We build industrial robots and sell them to integrators who set up large-format plastic printing cells.
They need a floor-standing six-axis arm that carries a heated nozzle, fed by a stationary extruder next to it.

1. Carry 35 kg at the tool flange, nozzle included, at a reach of 2,538 mm from the swing axis to the wrist centre.
2. Axis speeds from base to tool: 180, 178, 178, 250, 250 and 360°/s.
3. Swing ±180°, so that it can print all round itself. Wrist roll and tool rotation ±360° each.
4. Return to a taught point within ±0.2 mm.
5. Tool flange to ISO 9409-1-80-6-M8. The nozzle must come off, so that the arm can take other tools.
6. The nozzle handles melt at 200 °C and 100 bar. It takes our DN12 heated hose, with an M20 × 1.5 union, and up to 500 W at 230 V from the extruder's controller.
7. Bolt to our floor plate: eight M20 at (±205, ±140) and (±155, ±188) mm from the swing axis, with 12 mm locating pins at (±182, ±167) mm.
8. Run from our separate cabinet on three-phase 200 V. Axis positions must survive a power cut.
9. Hard stops on the three main axes, after ISO 10218-1. They must stop the stretched, fully loaded arm from full speed without help from the brakes.
10. Work in a dusty hall at 0 to 45 °C, with the arm sealed to IP54.
11. Weigh no more than 650 kg with its nozzle, for the lifting gear on site.
12. We plan 300 a year. Parts and assembly should cost no more than €30,000 each, without the cabinet.

**Design reasoning**

**What the reach costs**

1. *Load cases.* The payload weighs 35 × 9.81 = 343 N. With the arm level and stretched, it acts 2.57 m from the shoulder axis (L) and asks 882 N m of it before the arm's own weight counts. Printing is slow, so holding torque sizes the shoulder. Fast moves and stop hits load the castings hardest.

2. *Link lengths.* The shoulder lies 145 mm ahead of the swing axis and 540 mm up. The lower arm is 1,150 mm, then come a 210 mm elbow offset and a 1,225 mm forearm line. Reach is 145 + 1,150 + √(1,225² + 210²) = 2,538 mm.

3. *Wrist motors behind the elbow.* Motors at the wrist would need no long shafts. But three of 7 kg there add 21 × 9.81 × 1.24 = 255 N m, or 8% of L's rating. They sit on the back of the elbow casing instead and drive three concentric shafts. No cable passes the wrist, so roll and tool can turn ±360°.

4. *Iron below the elbow, aluminium beyond.* Every 10 kg at the elbow costs L another 113 N m, so casing, upper arm, forearm and wrist head are A356. Base, turret and lower arm are ductile iron. In the lower arm, aluminium of the same section would bend more than twice as far. Its shank is hollow, with 14 mm walls.

**Torque and speed, axis by axis**

5. *Reducers.* S, L and U take cycloidal units for their shock capacity. R, B and T take strain wave units, which are small enough for the wrist. At low speed the reducer's rating sets the limit on every axis, not the motor's:

| Axis | Motor torque × ratio, N m | Reducer rated / peak, N m | Motor at full speed, rpm |
|---|---|---|---|
| S | 28.6 × 90.3 = 2,580 | 1,960 / 4,900 | 2,710 |
| L | 28.6 × 141 = 4,030 | 3,130 / 7,800 | 4,180 |
| U | 11.5 × 141 = 1,620 | 1,080 / 2,700 | 4,180 |
| R | 3.8 × 74.3 = 282 | 178 / 520 | 3,100 |
| B | 3.8 × 90.7 = 345 | 153 / 395 | 3,780 |
| T | 3.8 × 50 = 190 | 99 / 280 | 3,000 |

   L needs about 3,150 N m when stretched dead level, and U about 980 in motion. Both are estimates. L's brake holds 43 × 141 = 6,060 N m.

6. *Gears ahead of the reducers.* Spur gears on the output would put their backlash straight into the nozzle. On S, 0.2 mm of backlash at 101 mm radius is divided by 34.86, which leaves 0.14 mm in all at full reach.

7. *Long shafts.* Shaft T is an 18 × 1.5 mm tube that turns at 3,000 rpm. Over its 1.06 m between end bearings it would whirl at about 2,500 rpm, so it has a steady bearing at mid-length, inside shaft B. B is 35 × 1.5 mm and has its own steady in reducer R. The rear ends float in needle bearings.

8. *Forearm bearing.* The payload tilts reducer R with 343 × (0.67 + 0.175) = 290 N m at rest. At U's peak torque the estimate is 1,450 N m, so R has two crossed-roller rings that bear 850 N m each.

**A full turn, with cables and a stop**

9. *Cables through the swing axis.* An outside loop would sweep the print area. Three torsion cables rise through a tube of 62 mm bore inside reducer S, with about 1.05 m free to twist, or 171° a metre. Acetal bell mouths guide them. The 0.1 mm press fit of these is lost near 4 °C, so a barb in a groove holds each one. Above the turret, one sleeve runs up the outside of the arm, where it can be replaced.

10. *A stop that moves.* A 30 mm pin against a fixed 30 mm lug at 225 mm radius would cost 15° of the turn. Here the pin pushes a slider in a T-slot, and the stop is met 1° past ±180°.

11. *Stops that yield.* On S the estimated energy is ½ × 800 kg m² × (3.14 rad/s)² = 3.9 kJ. A closed link of annealed stainless steel, rated 5 kJ over 65 mm, stretches to absorb it. On L, steel cups of 34 × 3 mm fold, rated 4.4 kJ over 43 mm. On U, cups of 16 × 2 mm are rated 1 kJ over 21 mm. All are cheap and are renewed after a hit.

**Keeping the heat in the nozzle**

12. *Nozzle frame.* Three M12 rods hold the nozzle off the flange, and its tip is 570 mm away. Over the 437 mm between the two discs, a 180 K difference drives only about 5 W through the rods. The nozzle body and lower disc are stainless steel 303, and the tip is brass. Two 200 W cartridges heat the body, and a cut-out opens at 220 °C. The upper disc bolts to the ISO flange, so once the hose and its plug are disconnected, the whole frame comes off with six screws.

**Cost, sealing and power**

13. *Castings.* Welded links would need much fitting and machining after welding, and dies would not pay at 300 a year. All seven links are sand castings with 1.5° of draft on most faces and 4 mm of stock on most machined ones. To hold the cost, six motors come in three sizes and the guards are laser-cut sheet.

14. *Sealing.* Lip seals, O-rings, sealed bearings, an end cap, liquid sealant and, under the wrist's gear cover, an NBR gasket close the eight grease rooms. NBR gaskets also close the connector box's plate and hatch, but its back opens into the base and so, through the cable tube, to the hall. The seals at motors L and U run at motor speed and are FKM.

15. *Position memory.* A 3.6 V battery feeds the absolute encoders' turn counts. It sits on its own hatch, so the connectors stay in place when it is changed.

**Making**

- Links: sand-cast with cores, milled on seats and faces, drilled, painted.
- Spur gears: 16MnCr5, turned, hobbed, case-hardened, bores ground.
- Shafts B and T: turned pieces welded to drawn tube, then ground in line. The front end of B is screwed on.
- Brackets, plates and clamps: laser-cut, bent where needed, painted or plated.
- Bought: motors, reducers, mitre gears, bearings, seals, connectors, heaters and hose. Reducers and mitre gears are made to order.

**Assembly and service**

1. Press the cable tube into the base. Fit slider, link and keeper, then reducer S and its centre gear.
2. Lower the turret on and screw it down. Fit the cable guides and motor S.
3. Fit reducer and motor L, then the lower arm with its cups.
4. Build the casing with its cups, reducer U and motor, and screw it to the arm.
5. Press the idlers' studs into the casing. Build the upper arm with its shafts, reducer R and forearm, fit the shafts' mitre gears, and join it to the casing. Add the three wrist motors.
6. Fit the wrist head, trunnion and reducers B and T, and set the mitre gears' mesh with shims. Add side gears, covers and flange.
7. Fit harness, connector box and battery hatch. Grease, set each axis's zero with a 6 mm gauge pin, and mount the nozzle.

**Check against the brief**

1. Reach: met, 2,538 mm. Payload: stretched dead level, the arm loads L's reducer under 1% beyond its rating. That rating is for life, not strength: always moving under this load would cost 1 − (3,130 / 3,150)^(10/3) = 2% of it, and the peak rating is more than twice the load. L's motor holds the pose with 3,150 / 141 = 22 of its 28.6 N m. The reducer's life must still be worked out for a printing duty, with what the strengthened parts beyond it add.
2. Speeds: the ratios allow them. To be tested under load, because L's motor gives its 28.6 N m only up to about 1,500 rpm (4.5 kW). Lifting the stretched, loaded arm at 178°/s takes 3,150 × 3.11 = 9.8 kW, so at best it can last only briefly. Before release, the maker's curves must show 22 N m from L's motor and 980 / 141 = 7 N m from U's at 4,180 rpm, or stronger motors must be fitted.
3. Ranges: met by the arm, with ±180° of swing and ±360° each of roll and tool rotation. With the hose fitted, its length and routing limit all three, and the user must set the limits to suit. To print all round, the hose must hang from an overhead boom and follow the full swing; its length has to be worked out for the cell.
4. Repeatability: to be tested.
5. Flange: met, with six M8 on an 80 mm circle, a 50 mm recess and an 8 mm pin.
6. Nozzle: 400 of the 500 W allowed at 230 V and the M20 × 1.5 port meet the interface. Melt pressure and temperature are to be tested.
7. Floor plate: met, with eight 22 mm holes for the M20 screws and four reamed 12 mm pin holes at the places given.
8. Supply: met at 200 V. Position memory: to be tested.
9. Stops: the buffers are sized by calculation, to be tested. On S the requirement is missed for now, because the casing's neck and the bearings of reducers L and R are too weak for a full hit. On L and U it is missed too, because a full hit there tilts reducer R harder than its bearings can take. The neck and the other reducers stay open until they are checked for those hits.
10. IP54: missed for now, because dust and splashes can reach the connector box through the cable tube. A plate with glands for the three trunks must close the box's back. The other seals and the temperature range are to be tested.
11. Mass: met by estimate as modelled, 578 kg. The stronger neck and bearings, and any stronger motors, must stay within the 72 kg left.
12. Cost: not costed. Sand castings, three motor sizes and sheet guards serve it.

Weak spots: the casing's neck has an estimated 60 MPa at S's peak torque, against a yield of about 85. A full hit on S ends near 94 kN × 0.225 m = 21 kN m, over four times that torque, so the neck would yield and may break. It must be strengthened before that stop is tested. At 60 × 21 / 4.9 = 257 MPa that takes over three times its section modulus, or about half as much with T6 heat treatment. From the payload alone, the same hit tilts reducer R with 35 × 21,000 / 800 × 2.71 × 0.845 = 2,100 N m. Its rings bear 1,700. By estimate 90% of the 21 kN m, or 19, tilts reducer L, whose class bears about 14 for a moment. Both need stronger bearings that don't slow their axes, for loads still to be worked out with the arm's own mass. U's must be checked for the same hit, and so must S's, which takes most of the pin's 94 kN sideways. L's cups brake with 4.4 kJ / 43 mm × 0.205 m = 21 kN m too, so neck and reducers must also be checked for a hit on L. These cups are rated for at most 2 × 4,400 / 3.11² = 910 kg m². Even then the payload alone tilts R with 35 × 21,000 / 910 × 2.57 × 0.845 = 1,750 N m, again more than its rings bear. U's cups brake with 1 kJ / 21 mm × 0.152 m = 7.2 kN m. Scaled up from U's peak torque, that tilts R with about 1,450 × 7.2 / 2.7 = 3,900 N m. R's new bearings must bear this hit too, and the neck and the other reducers must be checked for it. After any full hit, casing and lugs are inspected and the axes zeroed again. At one end of U, a fully folded cup leaves only about 0.2° before the wrist meets the lower arm. The arm's flex in a hit can use that up, so the stop at that end must be moved to act sooner.

The model that follows has none of these changes yet. The neck, reducers L and R, U's stop and the open checks for stop hits hold up its release, because an arm that breaks at its stop could hurt someone. The curves of motors L and U and the open back of the connector box hold it up too, because the brief asks for full speed and IP54. The boom is part of the cell and doesn't.

design.py (build123d, millimetres) builds the pieces and their assembly, and ends with product, the parts list, where each made piece names the folder of its shop programs. Part 1 of 6:

FILE: design.py
"""Six-axis arm, 35 kg payload and 2538 mm reach, carrying a melt nozzle for large-format printing."""

import math
from dataclasses import dataclass
from functools import cache

from build123d import *


X, Y, Z = Vector(1, 0, 0), Vector(0, 1, 0), Vector(0, 0, 1)
CUT, KEEP, HOME = Mode.SUBTRACT, Mode.INTERSECT, Location()

# ---------------------------------------------------------------- axes and pose

SHOULDER_X, SHOULDER_Z = 145, 540
ARM_LENGTH = 1150
ELBOW_OFFSET = 210
FOREARM_LENGTH = 1225
FLANGE_REACH = 175
SWING, LEAN, FOLD = 36, 17, 15.5
BEND = 90 - LEAN - FOLD  # axis B: the nozzle hangs plumb

BASE = Rot(0, 0, -SWING)
TURRET = HOME
ARM = Pos(SHOULDER_X, 0, SHOULDER_Z) * Rot(0, LEAN, 0)
CASING = ARM * Pos(0, 0, ARM_LENGTH) * Rot(0, FOLD, 0)
UPPER = CASING * Pos(0, 0, ELBOW_OFFSET)
WRIST = UPPER * Pos(FOREARM_LENGTH, 0, 0)
HEAD = WRIST * Rot(0, BEND, 0)

# ---------------------------------------------------------------- shop sizes

STOCK = 4  # on the machined faces of castings
DRAFT = 1.5
PLAY = 0.04  # off a spigot
LEAD_IN = 0.5
EDGE_BREAK = 0.3  # on the square edges that machining leaves
CAST_EDGE = 1.5  # the pattern's round on rims and ribs
RING_LEAD, RING_ANGLE = 3.5, 20  # lead-in for a 3 mm O-ring, ISO 3601-2
TIGHT, SLIP = 0.01, 0.02  # on a ground journal or a dowel; off a keyed hub's seat or a bearing's outer ring
SHEET, POINTER_T = 4, 5
PITCH = {3: 0.5, 4: 0.7, 5: 0.8, 6: 1, 8: 1.25, 10: 1.5, 12: 1.75, 16: 2}
CLEARANCE = {3: 3.4, 4: 4.5, 5: 5.5, 6: 6.6, 8: 9, 10: 11, 12: 13.5, 16: 17.5}
COUNTERBORE = {4: 8, 5: 10, 6: 11, 8: 15, 10: 18, 12: 23, 16: 26}
CAP_HEAD = {3: (5.5, 2.5), 4: (7, 3), 5: (8.5, 4), 6: (10, 5), 8: (13, 6), 10: (16, 8), 12: (18, 10), 16: (24, 14)}  # ISO 4762: head, socket
CAPTIVE_T = 1.6  # ISO 10673: a washer twice the thread across, captive under the head


# ---------------------------------------------------------------- places, sketches and features

def at(x, y, z, way=Z, turn=0):
    """A place whose z points along way."""
    return Plane((x, y, z), x_dir=Y if way.X else X, z_dir=way).location * Rot(0, 0, turn)


def up(z):
    return Pos(0, 0, z)


def within(frame, place):
    """A place of the assembly, seen from a piece's own frame."""
    plane = Plane(frame.inverse() * place)
    return Plane(*(Vector(*(round(c, 10) for c in v)) for v in (plane.origin, plane.x_dir, plane.z_dir))).location


def polar(radius, angle):
    return radius * math.cos(math.radians(angle)), radius * math.sin(math.radians(angle))


def ring(radius, count, start=0):
    return tuple(polar(radius, start + 360 * k / count) for k in range(count))


def grid(x, y):
    return (x, y), (-x, y), (-x, -y), (x, -y)


def groups(radius, centres, offsets):
    return tuple(polar(radius, centre + offset) for centre in centres for offset in offsets)


def closed(runs):
    """A face inside corners (one point) and arcs (three points), joined by straight lines."""
    edges = []
    for run, following in zip(runs, runs[1:] + runs[:1]):
        if len(run) == 3:
            edges.append(Edge.make_three_point_arc(*run))
        if (run[-1] - following[0]).length > 1e-6:
            edges.append(Edge.make_line(run[-1], following[0]))
    face = Face(Wire(edges))
    return face if face.normal_at().Z > 0 else -face


def outline(corners, radius=0):
    """A polygon through (x, y) or (x, y, radius), with its corners rounded."""
    points, runs = [Vector(*c[:2]) for c in corners], []
    for k, (point, corner) in enumerate(zip(points, corners)):
        r = corner[2] if len(corner) > 2 else radius
        if not r:
            runs.append([point])
            continue
        a, b = (points[k - 1] - point).normalized(), (points[(k + 1) % len(points)] - point).normalized()
        half = math.acos(a.dot(b)) / 2
        runs.append([point + a * (r / math.tan(half)), point + (a + b).normalized() * (r / math.sin(half) - r), point + b * (r / math.tan(half))])
    return closed(runs)


def wrap(circles):
    """The outline that runs anticlockwise round circles (x, y, radius); a negative radius is a hollow."""
    normals = [math.degrees(math.atan2(b[1] - a[1], b[0] - a[0]) - math.acos((a[2] - b[2]) / math.dist(a[:2], b[:2]))) for a, b in zip(circles, circles[1:] + circles[:1])]
    runs = []
    for k, (x, y, r) in enumerate(circles):
        sweep_angle = (normals[k] - normals[k - 1]) % math.copysign(360, r)
        runs.append([Vector(x, y) + Vector(*polar(r, normals[k - 1] + sweep_angle * t)) for t in (0, 0.5, 1)])
    return closed(runs)


def disc(d, x=0, y=0):
    return Pos(x, y) * Face(Wire.make_circle(d / 2))


def oblong(x0, x1, y0, y1, radius=0):
    return outline([(x0, y0), (x1, y0), (x1, y1), (x0, y1)], radius)


def hexagon(across):
    return outline(ring(across / math.sqrt(3), 6))


def pad(sketch, z0, z1, place=HOME, mode=Mode.ADD, draft=0):
    """Extrudes a sketch from z0 to z1 of a place; with draft it narrows toward z1."""
    face = place * up(z0) * sketch
    return extrude(face if z1 > z0 else -face, abs(z1 - z0), taper=draft, mode=mode)


def rods(d, z0, z1, place=HOME, mode=Mode.ADD, spots=((0, 0),)):
    add([place * Pos(x, y, min(z0, z1)) * Solid.make_cylinder(d / 2, abs(z1 - z0)) for x, y in spots], mode=mode)


def spin(section, place=HOME, mode=Mode.ADD):
    """Revolves a section of (radius, z) or (radius, z, corner radius) about a place's z."""
    return revolve(place * (Plane.XZ * outline(section)), Axis(place), mode=mode)


def strip(line, thick, radius):
    """The section of a bent sheet about its middle line; a point may carry an inside radius of its own."""
    points, left, right = [Vector(*p[:2]) for p in line], [], []
    ways = [(b - a).normalized() for a, b in zip(points, points[1:])]
    for point, given, before, after in zip(points, line, ways[:1] + ways, ways + ways[-1:]):
        side = Z.cross(before + after) * (thick / 2 / (1 + before.dot(after)))
        r, turn = given[2] if len(given) > 2 else radius, before.cross(after).Z
        radii = (0, 0) if abs(turn) < 1e-9 else (r, r + thick) if turn > 0 else (r + thick, r)
        left.append(((point + side).X, (point + side).Y, radii[0]))
        right.append(((point - side).X, (point - side).Y, radii[1]))
    return outline(right + left[::-1])


@dataclass
class Cut:
    """A machined feature. Its place lies on the finished face, with z out of the metal.

    face: all above a ring (d, core) or a rectangle (size); pocket: round, milled; seat: a pocket that fits, with a lead-in;
    spot: flat-bottomed; drill; ream; tap. core: the opening that is there before; above: metal that stands over the place;
    sealed: a seat whose lead-in opens wider than the O-ring that enters it; point: the drill's angle."""

    kind: str
    name: str
    place: Location
    d: float = 0
    depth: float = 0
    spots: tuple = ((0, 0),)
    core: float = 0
    above: float = 0
    size: tuple = ()
    through: bool = False
    fine: float = 0
    pilot: float = 0
    sealed: bool = False
    point: float = 140

    @property
    def pitch(self):
        return self.fine or PITCH[self.d]

    @property
    def drill(self):
        """Diameter and full depth of the drilled hole."""
        if self.kind == "tap":
            return round(self.d - self.pitch + 0.01, 1), self.pilot or self.depth + (0 if self.through else 1.5 * self.pitch)
        if self.kind == "ream":
            return self.d - 0.2, self.pilot or self.depth + (0 if self.through else 1)
        return self.d, self.depth

    def solids(self):
        r, top = self.d / 2, self.above
        if self.size:
            return [self.place * Pos(-self.size[0] / 2, -self.size[1] / 2) * Solid.make_box(*self.size, top + 1)]
        if self.kind == "face":
            section = [(0, top + 1), (r, top + 1), (r, 0), (0, 0)]
        elif self.kind == "seat":
            wide, long = (RING_LEAD * math.tan(math.radians(RING_ANGLE)), RING_LEAD) if self.sealed else (LEAD_IN, LEAD_IN)
            section = [(0, 0), (r + wide, 0), (r, -long), (r, -self.depth), (0, -self.depth)]
        elif self.kind in ("pocket", "spot") or self.through:
            section = [(0, top), (r, top), (r, -self.depth), (0, -self.depth)]
        else:
            d, deep = self.drill
            step = [(d / 2, -self.depth), (d / 2, -deep)] if deep > self.depth else []
            section = [(0, top), (r, top), (r, -self.depth), *step, (0, -deep - d / 2 / math.tan(math.radians(self.point / 2)))]
        tool = Solid.revolve(Face(Wire.make_polygon([(a, 0, b) for a, b in section])), 360, Axis.Z)
        return [self.place * Pos(x, y) * tool for x, y in self.spots]


def machine(cuts):
    add([solid for cut in cuts for solid in cut.solids()], mode=CUT)


@dataclass
class Screws:
    """A pattern of ISO 4762 screws. Its place is on the tapped face, with z toward the heads, which bear grip above it."""

    name: str
    place: Location
    spots: tuple
    m: int
    length: int
    grip: float
    painted: bool = False
    washer: bool = False

    @property
    def reach(self):
        """Depth of the thread: the tap's lead of 1.5 pitches goes past the screw's tip."""
        return self.length - self.grip - CAPTIVE_T * self.washer + math.ceil(3 * PITCH[self.m] + 0.1) / 2

    def tapped(self, frame, through=0):
        return Cut("tap", self.name, within(frame, self.place), self.m, through or self.reach, self.spots, through=bool(through))

    def holes(self, frame, thick=0, from_behind=False):
        thick = thick or self.grip
        if from_behind:
            return Cut("drill", self.name, within(frame, self.place * Rot(180, 0, 0)), CLEARANCE[self.m], thick, tuple((x, -y) for x, y in self.spots), through=True)
        return Cut("drill", self.name, within(frame, self.place * up(thick)), CLEARANCE[self.m], thick, self.spots, through=True)

    def sunk(self, frame, depth, above=0):
        return Cut("spot", self.name, within(frame, self.place * up(self.grip + depth)), COUNTERBORE[self.m], depth, self.spots, above=above)

    def threaded(self, frame):
        """The same holes in a bought part."""
        return Cut("spot", self.name, within(frame, self.place), self.m, self.reach, self.spots)

    def places(self):
        return [self.place * Pos(x, y, self.grip) for x, y in self.spots]


@dataclass
class Dowels:
    """Pins that are pressed into the face below and stand half in the one over it. A spigot or a round ISO 2338 pin locates the joint;
    the last pin only clocks it, and is a diamond pin, relieved along the line between the two."""

    place: Location
    spots: tuple
    d: int
    length: int

    def below(self, frame, jig=False):
        depth = self.length / 2
        return Cut("ream", "dowel", within(frame, self.place), self.d, depth, self.spots, pilot=depth * jig)

    def over(self, frame, jig=False):
        depth = self.length / 2 + 1
        return Cut("ream", "dowel", within(frame, self.place * Rot(180, 0, 0)), self.d, depth, tuple((x, -y) for x, y in self.spots), pilot=depth * jig)

    def places(self):
        (x0, y0), (x1, y1) = ((0, 0), *self.spots)[-2:]
        return [self.place * Pos(x, y, -self.length / 2) * Rot(0, 0, math.degrees(math.atan2(y1 - y0, x1 - x0))) for x, y in self.spots]


def steps(start, *lands):
    """(radius, z) along lands (diameter, z where it ends) that follow each other from start."""
    points = []
    for d, end in lands:
        points += [(d / 2, start), (d / 2, end)]
        start = end
    return points


@dataclass
class Turned:
    """A round piece about z: its outside and its bore as (radius, z), both rising in z. Both ends have lead-ins."""

    outside: list
    inside: list = ()
    edge: float = 0.3

    def side(self, points, way):
        if not points:
            return []
        (r0, z0), (r1, z1), c = points[0], points[-1], self.edge
        first = [(r0 - way * c, z0), (r0, z0 + c)] if points[1][0] == r0 else [(r0, z0)]
        last = [(r1, z1 - c), (r1 - way * c, z1)] if points[-2][0] == r1 > 0 else [(r1, z1)]
        return [*first, *points[1:-1], *last]

    @property
    def section(self):
        bore = self.side(self.inside, -1) or [(0, self.outside[0][1]), (0, self.outside[-1][1])]
        return self.side(self.outside, 1) + bore[::-1]


@dataclass(frozen=True)
class Key:
    """DIN 6885: width, height, length, and its depth in the shaft. Form A has round ends; form B is square, and bears along all its length."""

    w: float
    h: float
    length: float
    sunk: float
    form: str = "A"

    @property
    def run(self):
        """From the keyway's middle to the centre of each round end."""
        return (self.length - self.w) / 2 if self.form == "A" else self.length / 2 + 0.25

    def seat(self, shaft_d, z):
        """Where it lies in a shaft about z, on the +x side."""
        return at(shaft_d / 2 - self.sunk, 0, z, X, 90)

    def reach(self, bore):
        return bore / 2 + self.h - self.sunk + 0.3

    def sketch(self, tight=TIGHT):
        """The shaft's keyway is P9: tight on both flanks."""
        return wrap([(side * self.run, 0, self.w / 2 - tight) for side in (-1, 1)])

    def in_shaft(self, shaft_d, z):
        pad(self.sketch(), 0, self.h, self.seat(shaft_d, z), CUT)

    def in_hub(self, bore, z0, z1):
        pad(oblong(0, self.reach(bore), -self.w / 2, self.w / 2), z0, z1, mode=CUT)


@dataclass
class Teeth:
    """Involute spur teeth of 20 degrees from z0 to z1; one stands on +x."""

    module: float
    count: int
    z0: float
    z1: float
    backlash: float = 0.1

    @property
    def tip(self):
        return self.module * (self.count + 2)

    def cut(self):
        pitch, pressure = self.module * self.count / 2, math.radians(20)
        base, root, rim = pitch * math.cos(pressure), pitch - 1.25 * self.module, self.tip / 2 + 0.3

        def flank(k, r, side):
            roll = math.acos(min(base / r, 1))
            half = (math.pi * self.module / 2 - self.backlash) / (2 * pitch) - math.tan(roll) + roll + math.tan(pressure) - pressure
            return Vector(*polar(r, 360 * k / self.count + side * math.degrees(half)))

        radii, runs = (max(base, root), pitch, rim), []
        for k in range(self.count):
            tooth = [[flank(k, r, -1) for r in radii], [flank(k, r, 1) for r in radii[::-1]]]
            runs += [[flank(k, root, -1)], *tooth, [flank(k, root, 1)]] if base > root else tooth
        pad(Face(Wire.make_circle(rim + 2), [closed(runs).outer_wire()]), self.z0, self.z1, mode=CUT)


def centres(a, b):
    return a.module * (a.count + b.count) / 2


# ---------------------------------------------------------------- motors and reducers

KEY_10, KEY_8, KEY_6, KEY_5, KEY_4 = Key(10, 8, 50, 5), Key(8, 7, 32, 4), Key(6, 6, 20, 3.5), Key(5, 5, 16, 3), Key(4, 4, 12, 2.5, "B")
MOTOR_SPIGOT, MOTOR_SHOULDER = 5, 6  # heights over the flange


@dataclass(frozen=True)
class Motor:
    """An AC servo motor: the flange's face is z = 0 and the shaft points up."""

    flange: float
    thick: float
    spigot: float
    circle: float
    bolt: int
    body: float
    length: float
    brake: float
    cap: float
    shaft: float
    shaft_end: float
    end_thread: int
    key: Key
    key_z: float
    plug: int = 23  # thread of the power socket

    @property
    def spots(self):
        return ring(self.circle / 2, 4, 45)

    @property
    def frame_end(self):
        return self.cap + self.brake - self.length

    @property
    def brake_end(self):
        return self.cap - self.length

    @property
    def cap_d(self):
        return round(0.75 * self.body)

    @property
    def bearing(self):
        return self.shaft + 6, self.shaft + 30, 12

    @property
    def power_socket(self):
        return at((self.body + self.plug) / 2 + 4.5, 0, self.frame_end + 8, -Z)

    @property
    def tie_screws(self):
        return [at(x, y, self.frame_end + 25, -Z) for x, y in ring(self.body / 2, 4, 45)]

    @property
    def signal_socket(self):
        return at(0, -self.cap_d / 2 - 3, self.cap / 2 - self.length, -Y)


# Flanges of 180 and 130 mm with 114.3 and 110 mm spigots, as on standard servo motors
MAIN_MOTOR = Motor(flange=180, thick=18, spigot=114.3, circle=200, bolt=12, body=168, length=280, brake=60, cap=40, shaft=35, shaft_end=79, end_thread=12, key=KEY_10, key_z=42, plug=40)
ELBOW_MOTOR = Motor(flange=130, thick=12, spigot=110, circle=145, bolt=8, body=118, length=230, brake=45, cap=28, shaft=24, shaft_end=50, end_thread=8, key=KEY_8, key_z=28)
WRIST_MOTOR = Motor(flange=130, thick=12, spigot=110, circle=145, bolt=8, body=118, length=185, brake=45, cap=28, shaft=19, shaft_end=40, end_thread=8, key=KEY_6, key_z=21)


@dataclass(frozen=True)
class Reducer:
    """The output's face is z = 0 and looks up. nose, top, seat and length are depths under it: the case, its flange's two faces, its end."""

    output: float
    body: float
    flange: float
    spigot: float
    nose: float
    top: float
    seat: float
    length: float
    web: float  # thickness of the output flange
    gear: float  # diameter of the input gear, or of the flexspline
    cord: float  # of the O-ring on the spigot
    spread: float = 0  # from the output's bearing to a second one behind it

    @property
    def o_ring(self):
        return round(self.spigot - 1.6 * self.cord, 1), self.cord

    @property
    def o_ring_z(self):
        return -(self.seat + self.length) / 2


# The six reducers
S_REDUCER = Reducer(output=260, body=310, flange=368, spigot=310, nose=10, top=52, seat=87, length=112, web=30, gear=100, cord=3)
L_REDUCER = Reducer(output=245, body=284, flange=325, spigot=284, nose=10, top=62, seat=92, length=115, web=32, gear=50, cord=3)
U_REDUCER = Reducer(output=180, body=204, flange=244, spigot=204, nose=6, top=22, seat=42, length=67, web=20, gear=40, cord=3)
R_REDUCER = Reducer(output=140, body=140, flange=166, spigot=130, nose=15, top=43, seat=65, length=71, web=28, gear=102, cord=1.5, spread=22)  # forearm and payload tilt it with 450 N m at rest and 1450 at most
B_REDUCER = Reducer(output=102, body=112, flange=138, spigot=106, nose=12, top=30, seat=50, length=55, web=21, gear=82, cord=1.5)
T_REDUCER = Reducer(output=90, body=113, flange=136, spigot=100, nose=2, top=22, seat=38, length=43, web=18, gear=82, cord=1.5)

# ---------------------------------------------------------------- base and axis S

FOOT_X, FOOT_Y, FOOT_T = 235, 217, 26
ANCHORS = grid(205, 140) + grid(155, 188)  # eight M20 floor screws
ANCHOR_D = 22
LOCATING_HOLES, LOCATING_D = grid(182, 167), 12  # for pins in the floor plate
BASE_FLOOR, BASE_REAR, FRAME_STOCK = 140, -255, 6
BOX, BOX_WALL, BOX_RADIUS, BOX_LENGTH, BOX_Z = 180, 4, 12, 145, 96
BOX_END_T, BOX_MOUTH = 6, (76, 8)  # a flange and a frame are welded on the tube; half width and corner radius of the frame's opening
GASKET_T, GASKET_SQUEEZED = 1, 0.8
TUBE_D, TUBE_BORE, TUBE_FOOT, TUBE_TOP = 70, 62, 112, 335  # the cable tube
S_FACE, SKIRT_Z, SKIRT_TOP, SKIRT_R, LEDGE_Z, DECK_Z, S_PAD_Z = 272, 260, 290, 228, 312, 325, 390
S_GEAR_Z, S_ROOM_TOP, S_MOTOR_ANGLE = 286, 310, 120
FAST_BACKLASH, S_BACKLASH = 0.05, 0.1  # on each gear of trains R and B, and of train S, whose large wheel grows most in hardening
S_RATIO, S_WHEEL_TEETH, S_PINION_TEETH = 34.86, Teeth(2, 101, 0, 20, S_BACKLASH), Teeth(2, 39, 77, 99, S_BACKLASH)  # 90 to 1 in all, and 11 m/s at the mesh
S_ROOM_R, S_OUT_CIRCLE = S_WHEEL_TEETH.tip / 2 + 3, 119
S_MOTOR_XY = polar(centres(S_WHEEL_TEETH, S_PINION_TEETH), S_MOTOR_ANGLE)
S_OUT = at(0, 0, S_FACE)
S_CASE = BASE * S_OUT
S_WHEEL = at(0, 0, S_GEAR_Z, Z, S_MOTOR_ANGLE + 180 / S_WHEEL_TEETH.count)
S_MOTOR = at(*S_MOTOR_XY, S_PAD_Z, -Z, -S_MOTOR_ANGLE - 90)
S_ROTOR = S_MOTOR * Rot(0, 0, -90)
BOX_AT = BASE * at(BASE_REAR, 0, BOX_Z, -X, 180)
BOX_FRAME_AT, PANEL = BOX_AT * up(BOX_LENGTH - BOX_END_T), BOX_AT * up(BOX_LENGTH + GASKET_SQUEEZED)
RATING_T, RATING_HALF = 1, 42
RATING_PLATE, TYPE_PLATE = (BASE * at(BASE_REAR - 95, -BOX / 2, z, -Y) for z in (106, 37))
CONNECTORS = {"10B": (-56, 83, 60), "24B": (0, 130, 112), "16B": (56, 103, 82)}  # size of the bulkhead housing: its place, the distance of its screws, its window's length
SOCKETS = {size: PANEL * Pos(x, span / 2 - 65, SHEET) for size, (x, span, _) in CONNECTORS.items()}
HATCH_HALF, HATCH_D = 64, 112  # battery hatch on the box's far side
HATCH_SEAT = BASE * at(BASE_REAR - BOX_LENGTH / 2, BOX / 2, BOX_Z, Y, 180)
HATCH = HATCH_SEAT * up(GASKET_SQUEEZED)
BOARD_SIZE, BOARD_T, BOARD_HOLES, BOARD_STANDOFF = (70, 44), 1.6, grid(30, 17), 8
BOARD_HOLE_D, BOARD_PLUG_X = 3.2, 20
BOARD_FOOT = HATCH * Pos(0, 17) * Rot(180, 0, 0)
BATTERY = HATCH * Pos(0, -25) * Rot(180, 0, 0)
DOG_T, DOG_ANGLES = 6, (-26, 26)
DOGS = [Rot(0, 0, angle) * at(0, -SKIRT_R - 3, SKIRT_Z - STOCK, -Y) * Rot(-DRAFT, 0, 0) * Pos(0, 34) for angle in DOG_ANGLES]  # on cast pads, leaning with their draft

# The hard stops of S, L and U are met one degree past the range.
# Their buffers are of soft steel and yield. Each stops the stretched, loaded arm from full speed without the brakes, and is renewed after a hit.
# On S the turret's pin pushes a slider along a T-slot of the base, so the axis has a full turn. The buffer is a closed link round the slider:
# the slider drives one of its heads on, the base's two walls hold the other back, and the legs between them stretch.
OVERRUN, S_OVERRUN, STOP_PIN_R, STOP_PIN_D, STOP_PIN_SEAT, STOP_PIN_FREE = 2, 1, 225, 30, 40, 30
S_BUFFER_T, S_BUFFER_LEG, S_BUFFER_SPAN = 10, 8, 180  # annealed plate; rated 5000 J over 65 mm
S_BUFFER_HEAD, S_BUFFER_ROOT = (72, 28), 3  # a head's width and depth, and the radius in which a leg leaves it
STOP_BED, S_LEDGE, T_SLOT, T_THROAT = 174, 208, (40, 18), 22  # the slot has the sizes of a DIN 851 cutter
S_LUG_TOP, S_LUG_END, S_LUG_FRONT = S_LEDGE + S_BUFFER_T, S_BUFFER_SPAN / 2 + S_BUFFER_HEAD[1], -168
S_WALL_END, S_WALL_GAP = S_BUFFER_SPAN / 2 - 0.3, T_THROAT + 2 * (S_BUFFER_LEG + S_BUFFER_ROOT)
SLIDER_T, SLIDER_TOP, SLIDER_SHOULDER, SLIDER_CORNER, SLIDER_PLAY = 30, 250, 226, 5, 0.5  # it runs on MoS2 paste
SLIDER_TRAVEL = round(STOP_PIN_R * math.sin(math.radians(S_OVERRUN)) + (STOP_PIN_D + SLIDER_T) / 2)
SLIDER_HALF = S_BUFFER_SPAN / 2 - SLIDER_TRAVEL
SLIDER_X, SLIDER_Y = BASE_REAR + S_BUFFER_HEAD[0] / 2, 30  # it stays where the pin last left it
SLIDER, STOP_PIN_AT = BASE * Pos(SLIDER_X, 0, STOP_BED), at(STOP_PIN_R, 0, SKIRT_Z, -Z)
SLIDER_WAY, S_BUFFER = SLIDER * at(0, 0, 0, Y), BASE * Pos(SLIDER_X, 0, S_LEDGE)
KEEPER_EDGE = (S_BUFFER_HEAD[0] - S_WALL_GAP) / 4
KEEPER = BASE * Pos(BASE_REAR + KEEPER_EDGE, 0, S_LUG_TOP)  # on the outer wall; it keeps the link down and lets it slide

# ---------------------------------------------------------------- axes L and U

L_FACE, L_MOTOR_Y, RING_R = -140, 30, 172
LOWER_HUB_R, UPPER_HUB_R, SHANK_HALF, ARM_WALL = 156, 118, 102, 14
ARM_OUTER, ARM_PARTING, DISH_Y, SCOOP_Y, LOWER_INNER, UPPER_INNER = -215, -150, -170, -156, -95, -124
CORE_PLUG_D, CORE_PLUG_H, CORE_PLUGS = 60, 9, ((290, LOWER_INNER), (850, UPPER_INNER))  # along the arm, and the face that each lies in
U_FACE, U_MOTOR_Y, U_HUB_R = -128, -27, 124
L_CASE = at(SHOULDER_X, L_FACE, SHOULDER_Z, -Y)
L_OUT = ARM * at(0, L_FACE, 0, -Y)
L_MOTOR = at(SHOULDER_X, L_MOTOR_Y, SHOULDER_Z, -Y, -90)
U_CASE = CASING * at(0, U_FACE, 0, -Y)
U_OUT = ARM * at(0, U_FACE, ARM_LENGTH, -Y)
U_MOTOR = CASING * at(0, U_MOTOR_Y, 0, -Y, 180)
L_RANGE, U_RANGE = (-90, 135), (-206, 80)  # U between its two links; with L it covers +251 to -160 against the horizon
L_PAD_D, L_PAD_WALL, L_PAD_LENGTH, L_PAD_FOOT = 34, 3, 64, 4  # the two buffers of L: normalised cups that fold, rated 4400 J over 43 mm
L_ABUTMENT, L_STOP_GAP, L_STOP_R, L_PAD_ANGLE = (43, 74), 60, 205, 18  # each lies between an abutment on the arm (height, width) and a lug on the turret, so far apart at OVERRUN
L_PAD_RISE = 26  # over the abutment's root, so that the folds clear the arm
L_PADS = [ARM * Rot(0, side * L_PAD_ANGLE, 0) * at(-side * L_STOP_GAP / 2, LOWER_INNER - 1, L_STOP_R, X * side) * Rot(0, DRAFT, 0) * Pos(L_PAD_RISE, 0) for side in (-1, 1)]  # leaning with the abutment's draft
L_LUGS = {side: Pos(SHOULDER_X, 0, SHOULDER_Z) * Rot(0, end + side * (L_PAD_ANGLE + OVERRUN), 0) * Pos(side * L_STOP_GAP / 2, 0) for side, end in zip((-1, 1), L_RANGE)}
L_PROP = (172, 233)  # between these angles a rib under the ring props the rear lug against the column
L_RELIEF_R = 60  # a scallop in the arm's inner front edge clears the turret's skirt while the cup folds
L_RELIEF = Pos(85, LOWER_INNER, 243) * Rot(0, 0, 25) * at(L_RELIEF_R, 0, 0, Y)
U_PAD_D, U_PAD_WALL, U_PAD_LENGTH = 16, 2, 40  # the two buffers of U: normalised cups that fold, rated 1000 J over 21 mm
U_PAD_FOOT_D, U_PAD_FOOT, U_PAD_RISE = 24, 5, 39  # a wide foot spreads the blow on the casing's lug, so far over the lug's root
U_FLANKS, U_ABUTMENT_R, U_ABUTMENT_H = (8, 19), (136, 164), 24  # the cups meet an abutment on the arm, whose flanks lie at these angles from the arm's line
U_STOP_R, U_STOP_GAP = 152, 41  # lug and abutment are so far apart at the ends of the range
U_LUG_Y, U_LUG_HALF, U_LUG_RUN = (-70, UPPER_INNER + 4), 15, 30  # root and tip; each end of the lug runs on in the way of the blow
U_LUG_ENDS = {side: Rot(0, 90 - end - flank, 0) * Pos(U_STOP_R, U_LUG_Y[0], side * U_STOP_GAP) for side, end, flank in zip((-1, 1), U_RANGE, U_FLANKS)}
U_PADS = [CASING * end * at(0, 0, 0, -Z * side) * Rot(-side * DRAFT, 0, 0) * Pos(0, side * U_PAD_RISE) for side, end in U_LUG_ENDS.items()]  # leaning with the lug's draft

# ---------------------------------------------------------------- wrist drive in the casing: x from the elbow, (y, z) from the forearm's line

T_PAD_X, CASE_REAR, CASE_FLOOR, CASE_FRONT, CASE_LID, CASE_SIDE = 85, 110, 131, 205, 227, -106
CASE_OUTLINE = ((-104, -104), (25, -123), (170, -123), (170, 161), (18, 161), (-104, 104))
CASE_ROOM = ((-82, -84), (27, -103), (150, -103), (150, 141), (23, 141), (-82, 90))
CASE_SCREWS = ((-93, -45), (-93, 45), (-80, -92), (-5, -106), (70, -113), (152, -105), (160, -20), (160, 60), (152, 143), (75, 151), (-5, 138), (-80, 101))
# An idler bridges the way from motors R and B to their shafts, so the gears are small and mesh at 9 m/s
R_WHEEL_TEETH, R_PINION_TEETH = Teeth(1.5, 55, 0, 16, FAST_BACKLASH), Teeth(1.5, 37, 51, 67, FAST_BACKLASH)
B_WHEEL_TEETH, B_PINION_TEETH = Teeth(1.5, 34, 0, 20, FAST_BACKLASH), Teeth(1.5, 30, 24, 40, FAST_BACKLASH)
T_WHEEL_TEETH, T_PINION_TEETH = Teeth(1.5, 26, 0, 12), Teeth(1.5, 26, 27, 41)
DRIVE_IDLER_TEETH, DRIVE_IDLER_X = Teeth(1.5, 38, 0, 14, FAST_BACKLASH), {"R": 168, "B": 141}
STUD_D, STUD_SHANK, STUD_COLLAR = 14, 13, 4  # each idler's stud is pressed into a boss of the casing
WRIST_TRAINS = {  # the gears from the shaft out to the motor, the angle of their line, and the motor's face
    "R": ((R_WHEEL_TEETH, DRIVE_IDLER_TEETH, R_PINION_TEETH), 42, CASE_REAR),
    "B": ((B_WHEEL_TEETH, DRIVE_IDLER_TEETH, B_PINION_TEETH), -27, CASE_REAR),
    "T": ((T_WHEEL_TEETH, T_PINION_TEETH), 180, T_PAD_X),
}
WRIST_SEATS = {axis: UPPER * at(x, *polar(sum(map(centres, gears, gears[1:])), angle), X) for axis, (gears, angle, x) in WRIST_TRAINS.items()}
WRIST_MOTORS = {axis: seat * Rot(0, 0, {"R": 180, "B": 0, "T": 90}[axis]) for axis, seat in WRIST_SEATS.items()}
WRIST_ROTORS = {axis: WRIST_SEATS[axis] * Rot(0, 0, angle + 180) for axis, (_, angle, _) in WRIST_TRAINS.items()}
DRIVE_IDLERS = {axis: UPPER * at(DRIVE_IDLER_X[axis], *polar(centres(*gears[:2]), angle), X, angle + 180 / gears[1].count) for axis, (gears, angle, _) in WRIST_TRAINS.items() if axis in DRIVE_IDLER_X}
WHEEL_TURN = {axis: angle if axis in DRIVE_IDLERS else angle + 180 / gears[0].count for axis, (gears, angle, _) in WRIST_TRAINS.items()}
R_FACE, R_SHAFT_X, R_SHAFT_LENGTH, B_SHAFT_X = 555, 162, 350, 134
R_OUT = UPPER * at(R_FACE, 0, 0, X)
R_SHAFT_AT = UPPER * at(R_SHAFT_X, 0, 0, X, WHEEL_TURN["R"])
RIB_Z, SEAM_X = 90, 394
R_TRACK, R_SEAL_X = 55, CASE_FRONT + 16  # the seal of shaft R: its track, and the floor of its seat

# ---------------------------------------------------------------- wrist: from its centre

HUB_X, HUB_LENGTH, HUB_R, FOREARM_R = R_FACE - FOREARM_LENGTH, 65, 75, 49
HUB_FLAT, HUB_DOG_T = HUB_R - 2, 6
HUB_DOGS = [WRIST * at(HUB_X + x, 0, -HUB_FLAT, -Z) for x in (15, 50)]
BARREL_R, BARREL_HALF, FORK_GAP, CHEEK_Y, CHEEK_R, COVER_CIRCLE = 70, 50, 53, 100, 90, 81
BIG_MITRE_SEAT, BIG_MITRE_BACK, SMALL_MITRE_SEAT, SMALL_MITRE_BACK = 29, 53, 10, 25  # from the apex to the two ends of the seat
SHIM, T_JOURNAL = 0.5, 12  # a shim behind each mitre gear is chosen to set its mesh; every keyed seat of train T
SIDE_TEETH, IDLER_TEETH = Teeth(1.5, 32, 6, 18), Teeth(1.5, 32, 0, 14)
IDLER_X = centres(SIDE_TEETH, IDLER_TEETH)
LAY_X = 2 * IDLER_X
SIDE_FLOOR, SIDE_SEAT, SIDE_GEAR_Y = 76, 72, 75
SIDE_OUTLINE, SIDE_ROOM = [(0, 0, 56), (LAY_X, 0, 42)], [(0, 0, 43), (LAY_X, 0, 29)]
SIDE_COVER_T, SIDE_COVER_EDGE = 8, 1.5
T_FACE = 160
T_SEAT = T_FACE - T_REDUCER.seat
B_CASE, B_OUT = WRIST * at(0, -CHEEK_Y, 0, -Y), HEAD * at(0, -CHEEK_Y, 0, -Y)
T_OUT = HEAD * at(T_FACE, 0, 0, X)
TRUNNION_AT, LAY_AT, IDLER_AT = WRIST * at(0, 0, 0, Y), HEAD * at(LAY_X, 0, 0, Y), HEAD * at(IDLER_X, SIDE_FLOOR, 0, Y)
GASKET_AT = HEAD * at(0, CHEEK_Y, 0, Y)
SIDE_COVER_AT = GASKET_AT * up(GASKET_SQUEEZED)

# ---------------------------------------------------------------- nozzle frame: z runs down from the flange

TOOL = HEAD * at(FLANGE_REACH, 0, 0, X)
TOOL_DISC_D, TOOL_DISC_T, LOWER_DISC_Z, ROD_LENGTH, NOZZLE_LENGTH = 160, 14, 451, 480, 78
HEATER_CIRCLE, HEATER_TURN = 30, 70
ROD_SPOTS, HEATER_SPOTS, SENSOR_SPOTS = ring(67, 3, 40), ring(HEATER_CIRCLE, 2, HEATER_TURN), (polar(HEATER_CIRCLE, 212),)
CARTRIDGE_HEATER_D = 10  # rod diameter, made 0.02 to 0.06 under
CARTRIDGE_HEATER_L = 60  # rod length
CARTRIDGE_HEATER_WIRE = 2  # lead diameter over its glass fibre sleeve
CUTOUT_CAP = 16.2  # cap's brim
CUTOUT_CAP_H = 4.5  # top of the cap's collar
CUTOUT_BODY = 15  # body diameter
CUTOUT_BODY_H = 13  # top of the body
CUTOUT_TOP = 22  # top of the tabs
CUTOUT_TAB = 6.3  # tab width
CUTOUT_TAB_T = 0.8  # tab thickness
CUTOUT_PITCH = 24  # between the screws
CUTOUT_HOLE = 3.4  # screw hole
CUTOUT_LONG = 32  # length over the bracket
EARTH_HOLE = 5.3  # hole in the palm
EARTH_B = 8.5  # palm width
EARTH_T = 1.7  # palm thickness
EARTH_L = 20  # length overall
EARTH_TUBE = 4.8  # tube diameter
EARTH_INNER = 3.1  # tube bore
EARTH_BARREL = 7  # tube length for the crimp
SENSOR_D, SENSOR_LENGTH = 6, 30
HOSE_D, HOSE_TURN = 48, 320
LOWER_DISC_AT = TOOL * up(LOWER_DISC_Z)
NOZZLE_AT = LOWER_DISC_AT * up(TOOL_DISC_T)
NOZZLE_D, HEATER_SCREW = 100, 16
HEATER_LOCKS = [Rot(0, 0, HEATER_TURN + turn) * at(HEATER_CIRCLE + CARTRIDGE_HEATER_D / 2, 0, 7, X) for turn in (0, 180)]  # where a set screw bears on each heater
CUTOUT_AT = LOWER_DISC_AT * Rot(0, 0, 340) * Pos(42, 0) * Rot(180, 0, 90)
EARTH_LUGS = BOX_AT * Pos(0, 62) * Rot(0, 0, 180), LOWER_DISC_AT * Rot(0, 0, 100) * Pos(52, 0) * Rot(180, 0, -90)
HEATERS = [NOZZLE_AT * at(*spot, CARTRIDGE_HEATER_L, -Z, 90 - HEATER_TURN) for spot in HEATER_SPOTS]
HEATER_TAIL = 30  # each heater's two sleeved leads run unbroken to the nozzle's plug; this much of them is drawn with it
LEAD_ROD = TOOL * Pos(*ROD_SPOTS[1]) * Rot(0, 0, 70)  # the leads are tied on its -x side and their plug on its +x side
BUNDLE_D, NOZZLE_PLUG_D, NOZZLE_PLUG_Z, NOZZLE_PLUG_LENGTH, TIE_HEIGHTS, TIE_WIDTH = 10, 20, 140, 32, (347, 236), 12

# ---------------------------------------------------------------- harness fittings

SLEEVE_D, CLAMP_T, CLAMP_WIDTH, CLAMP_HOLES = 44, 1.5, 30, ((-35, 0), (35, 0))
WRAP_D, WRAP_LENGTH = SLEEVE_D + 2, 70  # rubber tape is wound tight on the sleeve under each clamp
CLAMP_HEIGHT = WRAP_D - 1  # squeezes it
CLAMP_EYE = (0, 0, CLAMP_HEIGHT / 2)
PLATE_HALF, PLATE_RISE, LOWER_CLAMP_Z, UPPER_CLAMP_Z = 85, 28, 185, 755
ARM_SKIN = ARM * at(0, ARM_OUTER, 0, -Y)
CASE_SKIN = CASING * at(0, CASE_SIDE, 0, -Y)
GUARD_FOLD, GUARD_DEPTH = Pos(322, 159) * Rot(0, 0, -24), 190
GUARD_AT = CASE_SKIN * GUARD_FOLD
BRACKET_AT, POST_AT = at(0, -265, LEDGE_Z, -Y), at(0, -59, LEDGE_Z, -Y)
CLAMP_BODIES = ("turret", "lower arm", "lower arm", "upper arm")
CLAMPS = [
    BRACKET_AT * Pos(-112, 62) * Rot(0, 0, -70) * Rot(0, 180, 0),
    ARM_SKIN * Pos(0, LOWER_CLAMP_Z, PLATE_RISE + SHEET),
    ARM_SKIN * Pos(0, UPPER_CLAMP_Z, PLATE_RISE + SHEET),
    CASE_SKIN * Pos(228, 88, GUARD_DEPTH) * Rot(0, 0, -55) * Rot(0, 180, 0),
]
BRANCH = (60, 50, 60)
BRANCHES = [POST_AT * Pos(-160, 165) * Rot(180, 0, 0), CASE_SKIN * Pos(165, 368) * Rot(180, 0, 0)]
TRUNKS = {"24B": (22, -9.4, 0), "16B": (18, 8.4, -7.7), "10B": (16, 7.9, 9.6)}  # each trunk's diameter and place in the bundle
CLIP_D, CLIP_WIDTH, CLIP_T, CLIP_LINER, CLIP_HOLE = 40, 15, 1, 2, 29  # DIN 3016; one holds the trunks in the base and one on the turret
CLIP_EYE = (0, 0, CLIP_D / 2 + CLIP_LINER + CLIP_T)
TRUNK_CLIPS = [BASE * at(-196, 0, 83, -Z, -90), POST_AT * at(-118, 161, 0, -Z, -90)]
GUIDE_SEAT, GUIDE_DEPTH, GUIDE_BORE, GUIDE_BELL = 63, 30, 54, 10  # a bell mouth in each end of the cable tube
GUIDE_BARB, GUIDE_NECK = 63.8, 26  # its barb snaps into a groove of the tube, and holds it when the cold shrinks it
GUIDE_GROOVE, GUIDE_LAND = GUIDE_BARB + 0.4, GUIDE_NECK - 0.2
POINTERS = [at(SHOULDER_X - 30, -22, SHOULDER_Z + RING_R + 20, Z, 180), UPPER * at(425, 0, RIB_Z)]
T_POINTER = HEAD * at(106, -CHEEK_Y, 0, -Y)

# ---------------------------------------------------------------- screws, dowels and grease points


def case_screws(name, reducer, place, spots, m, length):
    return Screws(name, place * up(-reducer.seat), spots, m, length, reducer.seat - reducer.top, painted=True)


def motor_screws(name, motor, place, length):
    return Screws(name, place * Rot(180, 0, 0), motor.spots, motor.bolt, length, motor.thick)


L_GROUPS, U_GROUPS = (90, 210, 330), (30, 150, 270)
S_CASE_SCREWS = case_screws("reducer S", S_REDUCER, S_CASE, ring(170, 14), 12, 55)
S_OUT_SCREWS = Screws("turret", S_OUT, tuple(polar(S_OUT_CIRCLE, 12 * k) for k in (3, 4, 7, 13, 15, 16, 17, 18, 20, 21, 22, 23, 25, 26)), 12, 70, DECK_Z - S_FACE - 1, True)
S_WHEEL_SCREWS = Screws("centre gear", S_WHEEL, ring(52, 6), 6, 20, 13)
S_MOTOR_SCREWS = motor_screws("motor S", MAIN_MOTOR, S_MOTOR, 40)
L_CASE_SCREWS = case_screws("reducer L", L_REDUCER, L_CASE, ring(152, 16), 12, 50)
L_OUT_SCREWS = Screws("lower hub, outer circle", L_OUT, groups(112, L_GROUPS, (-35, -21, -7, 7, 21, 35)), 10, 45, L_FACE - DISH_Y - 1, True)
L_BIG_SCREWS = Screws("lower hub, inner circle", L_OUT, groups(87, L_GROUPS, (-10, 10)), 16, 40, L_FACE - DISH_Y - 13, True)
L_MOTOR_SCREWS = motor_screws("motor L", MAIN_MOTOR, L_MOTOR, 35)
U_CASE_SCREWS = case_screws("reducer U", U_REDUCER, U_CASE, ring(112, 12, 15), 10, 40)
U_OUT_SCREWS = Screws("upper hub", U_OUT, groups(65, U_GROUPS, (-18, 0, 18)) + groups(45, U_GROUPS, (0,)), 10, 35, U_FACE - SCOOP_Y - 9, True)
U_SMALL_SCREWS = Screws("upper hub, outer circle", U_OUT, groups(78, U_GROUPS, (-30, 30)), 8, 35, U_FACE - SCOOP_Y - 7, True)
U_MOTOR_SCREWS = motor_screws("motor U", ELBOW_MOTOR, U_MOTOR, 25)
WRIST_MOTOR_SCREWS = {axis: motor_screws(f"motor {axis}", WRIST_MOTOR, place, 25) for axis, place in WRIST_MOTORS.items()}
LID_SCREWS = Screws("upper arm", UPPER * at(CASE_FRONT, 0, 0, X), CASE_SCREWS, 8, 40, CASE_LID - CASE_FRONT - 1, True, washer=True)
R_CASE_SCREWS = case_screws("reducer R", R_REDUCER, R_OUT, ring(76, 20, 9), 6, 35)
R_OUT_SCREWS = Screws("forearm", R_OUT, groups(63, (45, 135, 225, 315), (-19.5, -6.5, 6.5, 19.5)), 6, 75, HUB_LENGTH, True, washer=True)
B_CASE_SCREWS = case_screws("reducer B", B_REDUCER, B_CASE, ring(62, 12, 15), 6, 35)
B_OUT_SCREWS = Screws("output B", B_OUT, ring(44, 16), 6, 20, 12, True)

B_COVER_SCREWS = Screws("wrist cover", B_OUT, ring(COVER_CIRCLE, 12, 15), 6, 16, 5, True)
T_CASE_SCREWS = case_screws("reducer T", T_REDUCER, T_OUT, ring(62, 16, 11.25)[1:-1], 5, 25)
T_OUT_SCREWS = Screws("output T", T_OUT * up(-6), ring(18, 8), 6, 16, 8)
TRUNNION_SCREWS = Screws("trunnion", TRUNNION_AT * up(BARREL_HALF), ring(21.5, 6, 30), 4, 35, SIDE_GEAR_Y - BARREL_HALF)
CARTRIDGE_SCREWS = Screws("bevel cartridge", LAY_AT * up(SIDE_SEAT), ring(22, 3, 60), 4, 12, SIDE_GEAR_Y - SIDE_SEAT)
IDLER_SCREW = Screws("idler pin", IDLER_AT * up(-4), ((0, 0),), 4, 30, 23.5)
SIDE_SCREWS = Screws("gear cover", GASKET_AT, groups(49.5, (180,), (-90, -30, 30, 90)) + ((54, 42.5), (54, -42.5)) + tuple((LAY_X + x, y) for x, y in groups(35.5, (0,), (-70, 0, 70))), 4, 12, GASKET_SQUEEZED + 4, True)
TOOL_SCREWS = Screws("tool", TOOL, ring(40, 6, 30), 8, 25, TOOL_DISC_T)  # ISO 9409-1-80-6-M8
NOZZLE_SCREWS = Screws("nozzle body", NOZZLE_AT * Rot(180, 0, 0), ring(39, 3, -40), 8, 25, TOOL_DISC_T)
BOX_SCREWS = Screws("connector box", BOX_AT, grid(68, 68), 8, 20, BOX_END_T)
PANEL_SCREWS = Screws("connector plate", BOX_AT * up(BOX_LENGTH), grid(81, 81), 6, 12, GASKET_SQUEEZED + SHEET)
HATCH_SCREWS = Screws("battery hatch", HATCH_SEAT, grid(54, 54), 5, 10, GASKET_SQUEEZED + SHEET)
CUTOUT_SCREWS = Screws("cut-out", CUTOUT_AT, ((-CUTOUT_PITCH / 2, 0), (CUTOUT_PITCH / 2, 0)), 3, 6, 1.1)  # the heads bear where the bracket's ears rise
EARTH_SCREWS = [Screws("earth", place, ((0, 0),), 5, 10, EARTH_T) for place in EARTH_LUGS]
SOCKET_SCREWS = {size: Screws("socket", SOCKETS[size], grid(16, span / 2), 4, 8, 4) for size, (_, span, _) in CONNECTORS.items()}
STANDOFF_THREADS = Screws("board standoffs", BOARD_FOOT, BOARD_HOLES, 3, SHEET, 0)
BOARD_SCREWS = Screws("board", BOARD_FOOT * up(BOARD_STANDOFF), BOARD_HOLES, 3, 6, BOARD_T)
BATTERY_SCREWS = Screws("battery", BATTERY, ((-33, 0), (33, 0)), 3, 6, 2)
RATING_SCREWS = Screws("rating plate", RATING_PLATE, grid(RATING_HALF - 6, 41), 3, 5, RATING_T)
TYPE_SCREWS = Screws("type plate", TYPE_PLATE, ring(RATING_HALF - 6, 2), 3, 5, RATING_T)
DOG_SCREWS = [Screws("dog", place, ((0, -20), (0, 20)), 8, 20, DOG_T) for place in DOGS]
HUB_DOG_SCREWS = [Screws("forearm dog", place, ((-6, 0), (6, 0)), 4, 16, HUB_DOG_T) for place in HUB_DOGS]
L_PAD_SCREWS = [Screws("shoulder pad", place, ((0, 0),), 8, 16, L_PAD_FOOT) for place in L_PADS]
KEEPER_SCREWS = Screws("buffer keeper", KEEPER, ring(20, 2, 90), 4, 12, SHEET, True)
U_PAD_SCREWS = [Screws("elbow buffer", place, ((0, 0),), 6, 16, U_PAD_FOOT) for place in U_PADS]
LOWER_PLATE_SCREWS = Screws("lower harness plate", ARM_SKIN, ((-46, 275), (46, 275)), 6, 12, SHEET)
UPPER_PLATE_SCREWS = Screws("upper harness plate", ARM_SKIN, ((-46, 830), (46, 830)), 6, 12, SHEET)
GUARD_SCREWS = Screws("elbow guard", CASE_SKIN, ((145, 175), (145, 268), (180, 268)), 6, 16, SHEET)
FENCE_SCREWS = Screws("harness fence", CASE_SKIN, ((140, 294), (170, 294)), 6, 16, SHEET)
BRACKET_SCREWS = Screws("turret bracket", at(0, 0, LEDGE_Z), ((-182, -208), (-142, -208)), 8, 16, SHEET)
POST_SCREWS = Screws("harness post", at(0, 0, LEDGE_Z), ((-184, -86), (-158, -86)), 8, 16, SHEET)
CLAMP_SCREWS = [Screws("saddle clamp", place, CLAMP_HOLES, 4, 6, CLAMP_T) for place in CLAMPS]
BRANCH_SCREWS = [Screws("harness branch", place, ((-20, 0), (20, 0)), 4, 60, BRANCH[2] - 4) for place in BRANCHES]
TRUNK_CLIP_SCREWS = [Screws("trunk clip", place, ((CLIP_HOLE, 0),), 6, length, 2 * CLIP_T) for place, length in zip(TRUNK_CLIPS, (12, 6))]
POINTER_SCREWS = [Screws("zero pointer", place, ((-10, 0), (10, 0)), 5, 12, POINTER_T, True) for place in POINTERS]
T_POINTER_SCREWS = Screws("zero pointer", T_POINTER, ((-6, 0), (6, 0)), 4, 12, SHEET, True)

S_DOWEL = Dowels(S_OUT, (polar(S_OUT_CIRCLE, 0),), 10, 20)
L_DOWEL = Dowels(L_OUT, (polar(105, 270),), 10, 20)
U_DOWEL = Dowels(U_OUT, (polar(75, 90),), 10, 20)
LID_DOWELS = Dowels(LID_SCREWS.place, ((-93, 0), (160, 20)), 8, 16)
R_DOWEL = Dowels(R_OUT * Rot(180, 0, 0), (polar(60, 270),), 8, 16)  # pressed into the forearm, which spares the reducer's rollers
TOOL_DOWEL = Dowels(TOOL, (polar(40, 0),), 8, 16)
BOX_DOWELS = Dowels(BOX_AT, ring(75, 2), 6, 12)
COVER_DOWELS = Dowels(B_OUT, ring(COVER_CIRCLE, 2, 150), 6, 16)
POINTER_DOWELS = Dowels(POINTERS[1], ((0, 0), (58, 0)), 4, 10)  # they fix the zero of axis R

# Mastering: at each axis's zero a 6 mm gauge pin passes through a guide on one link into a reamed hole in the next
GAUGE_D = 6
S_GAUGE, L_GAUGE, U_GAUGE = (-177, 107), (-12, 180), (72, -116)  # from their axes
R_GAUGE_Z, T_GAUGE = RIB_Z + POINTER_T / 2, Rot(0, 0, 247.5) * at(0, 0, 7.5, X)


def gauge_hole(place, depth, through=False, jig=False):
    return Cut("ream", "gauge pin", place, GAUGE_D, depth, through=through, pilot=depth * jig, point=118 if jig else 140)


# Liquid sealant closes the motors' flanges, the reducers' output faces, the casing's joint, the trunnion's foot, the box's flange and the grease ports' threads; its film is left out
# Each grease room's inlet and outlet, with the wall that they pass
GREASE = {
    "S": (BASE * at(0, 186, 148, Y), at(-88, -22, DECK_Z - 1), 40),
    "L": (at(SHOULDER_X + 110, L_MOTOR_Y, SHOULDER_Z, Y), at(SHOULDER_X, L_MOTOR_Y, SHOULDER_Z + 110, Y), 32),
    "U": (CASING * at(25, U_MOTOR_Y, -80, Y), CASING * at(-25, U_MOTOR_Y, 80, Y), 27),
    "gears": (UPPER * at(CASE_LID - 1, 125, 45, X), UPPER * at(CASE_LID - 1, 110, -80, X), 22),
    "R": (*(R_OUT * Rot(0, 0, angle) * at(R_REDUCER.body / 2 - 1, 0, -35, X) for angle in (0, 234)), 8),
    "B": (WRIST * at(0, 0, 60), WRIST * at(0, 0, -60, -Z), 8),  # both sunk, for the head sweeps over them
    "side gears": (SIDE_COVER_AT * Pos(-32, 0, SIDE_COVER_T), SIDE_COVER_AT * Pos(LAY_X + 20, 0, SIDE_COVER_T), SIDE_COVER_T),
    "T": (HEAD * at(111, 0, -67, -Z), HEAD * at(111, 0, 72), 39),
}
WRIST_ROOMS, PLUG_PITCH = ("R", "B", "side gears", "T"), 1  # these are vented by an M6 screw, the others drained by a plug


def grease_ports(frame, room):
    inlet, outlet, wall = GREASE[room]
    if room in WRIST_ROOMS:
        return [Cut("tap", "grease port", within(frame, place), 6, 8, through=wall <= 8, pilot=wall) for place in (inlet, outlet)]
    return [Cut("tap", "grease inlet", within(frame, inlet), 6, 8, pilot=wall), Cut("tap", "grease outlet", within(frame, outlet), 10, 10, fine=PLUG_PITCH, pilot=wall)]


def grease_spots(frame, room, d, depth=1):
    return [Cut("spot", "grease port", within(frame, place * up(depth)), d, depth) for place in GREASE[room][:2]]


# ---------------------------------------------------------------- castings

FRONT = at(0, 0, 0, -Y)  # sketches in (x, z), which rise toward -y
ALONG = at(0, 0, 0, X)  # sketches in (y, z), which rise along x
BASE_TOP = S_FACE - S_REDUCER.seat
L_SEAT, U_SEAT, R_SEAT = L_FACE + L_REDUCER.seat, U_FACE + U_REDUCER.seat, R_FACE - R_REDUCER.seat


def level(part, axis, value):
    """The edges that lie wholly at one height along an axis."""
    return part.edges().filter_by(lambda e: all(abs((e @ t).dot(axis) - value) < 1e-3 for t in (0, 0.3, 0.6, 1)))


def boss(sketch, z0, z1, edge, draft=DRAFT):
    """A drafted block with a rounded top edge."""
    with BuildPart() as block:
        pad(sketch, z0, z1, draft=draft)
        fillet(level(block, Z, z1), edge)
    return block.part


def blend(builder, radius):
    """Fillets the corner that the last feature made with the body."""
    fillet(builder.edges(Select.NEW), radius)


def rear_frame():
    """The frame for the connector box. It spreads into the guide of the swing stop, which reaches in under the turret's skirt."""
    rear = BASE_REAR - FRAME_STOCK
    lug = [(80, 90), (S_LUG_END + 1, 160, 10), (S_LUG_END - 1, S_LUG_TOP + STOCK, 3)]
    with BuildPart() as frame:
        pad(outline(lug + [(-y, *rest) for y, *rest in lug[::-1]]), rear, S_LUG_FRONT + 6, ALONG)
        pad(oblong(rear, S_LUG_FRONT + 4, -140, 140), -STOCK, S_LUG_TOP + STOCK + 1, mode=KEEP, draft=1.05)
        pad(oblong(rear, BASE_REAR + 44, -102, 102, 8), -STOCK, STOP_BED, draft=1.05)
        pad(disc(S_REDUCER.flange + 8), S_LUG_TOP + STOCK, BASE_TOP + STOCK, mode=CUT, draft=DRAFT)
    return frame.part


@cache
def base_skin():
    lobe = [(FOOT_X - 24, 70, 60), (FOOT_X, 112, 40), (FOOT_X, FOOT_Y, 55), (125, FOOT_Y, 40), (85, FOOT_Y - 9, 60)]
    half = [(x, -y, r) for x, y, r in lobe[::-1]] + lobe
    top_r = S_REDUCER.flange / 2
    with BuildPart() as base:
        add(boss(outline(half + [(-x, -y, r) for x, y, r in half]), -STOCK, FOOT_T, 4))
        spin([(0, 0), (top_r + 8, 0), (top_r, BASE_TOP + STOCK), (0, BASE_TOP + STOCK)], Rot(0, 0, 180))
        blend(base, 8)
        add(boss(oblong(BASE_REAR + 10, -120, -92, 92, 10), -STOCK, STOP_BED + STOCK, 3))  # cable tunnel
        add(rear_frame())
        for angle in (43, 137, 223, 317):
            add(Rot(0, 0, angle) * Pos(top_r - 2, 0) * Solid.make_cone(30, 9, BASE_TOP - 30, Plane.XY.offset(10)))  # buttress
    return base.part


@cache
def base_room():
    """The hollow under the floor and the tunnel to the connector box, with the core's print."""
    with BuildPart() as room:
        spin([(0, -40), (172, -40), (176, -STOCK), (170, BASE_FLOOR - 16, 14), (52, BASE_FLOOR - 16, 5), (48, TUBE_FOOT, 3), (31, TUBE_FOOT), (29, BASE_FLOOR + 35), (0, BASE_FLOOR + 35)])
        add(boss(oblong(BASE_REAR + 24, -100, -78, 78, 10), -STOCK, BASE_FLOOR - 22, 8))
        add(boss(oblong(BASE_REAR + 26, -178, -76, 76, 10), 0, BASE_TOP - 32, 8))
        pad(oblong(-64, 64, 30, BASE_FLOOR, 12), BASE_REAR - 1, BASE_REAR + 40, ALONG)
        add(within(BASE, TRUNK_CLIPS[0]) * boss(oblong(-12, 100, -13, 13, 6), -80, 0, 3, -DRAFT), mode=CUT)  # rib for the trunks' clip
    return room.part


def base_well():
    """The grease room under the reducer."""
    with BuildPart() as well:
        spin([(0, BASE_FLOOR + STOCK), (46, BASE_FLOOR + STOCK, 3), (52, BASE_FLOOR - 2, 3), (148, BASE_FLOOR - 2, 10), (151, BASE_TOP + 10), (0, BASE_TOP + 10)])
    return well.part


STOP_GROOVES = {"bed of the swing buffer": (S_WALL_GAP, S_LEDGE, S_LUG_TOP), "throat of the T-slot": (T_THROAT, STOP_BED, S_LEDGE)}  # width, floor, top
ANCHOR_SPOT = 1  # depth of the seats for the floor screws' washers
BASE_CUTS = [
    Cut("face", "sole", at(-15, 0, 0, -Z), size=(2 * FOOT_X + 36, 2 * FOOT_Y + 6), above=STOCK),
    Cut("pocket", "reducer face", at(0, 0, BASE_TOP), S_REDUCER.flange + 3, core=296, above=STOCK),
    Cut("seat", "reducer seat", at(0, 0, BASE_TOP), S_REDUCER.spigot, 27, core=296, sealed=True),
    Cut("face", "top of the swing stop", at(SLIDER_X, 0, S_LUG_TOP, Z, 90), size=(2 * S_LUG_END + 8, 110), above=STOCK),
    *[Cut("face", "seat of the buffer's head", at(SLIDER_X, side * (S_WALL_END + 32), S_LEDGE), size=(110, 64), above=S_BUFFER_T) for side in (-1, 1)],
    gauge_hole(at(*S_GAUGE, S_LEDGE), 12),
    KEEPER_SCREWS.tapped(BASE),
    Cut("pocket", "tube shoulder", at(0, 0, BASE_FLOOR), 84, core=58, above=STOCK),
    Cut("seat", "tube seat", at(0, 0, BASE_FLOOR), TUBE_D, BASE_FLOOR - TUBE_FOOT + 1, core=58),
    S_CASE_SCREWS.tapped(BASE),
    Cut("spot", "floor screws", at(0, 0, FOOT_T), 40, ANCHOR_SPOT, ANCHORS),
    Cut("face", "box face", within(BASE, BOX_AT * Pos(0, 12)), size=(2 * S_LUG_END + 8, 242), above=FRAME_STOCK),
    BOX_SCREWS.tapped(BASE),
    BOX_DOWELS.below(BASE),
    EARTH_SCREWS[0].tapped(BASE),
]
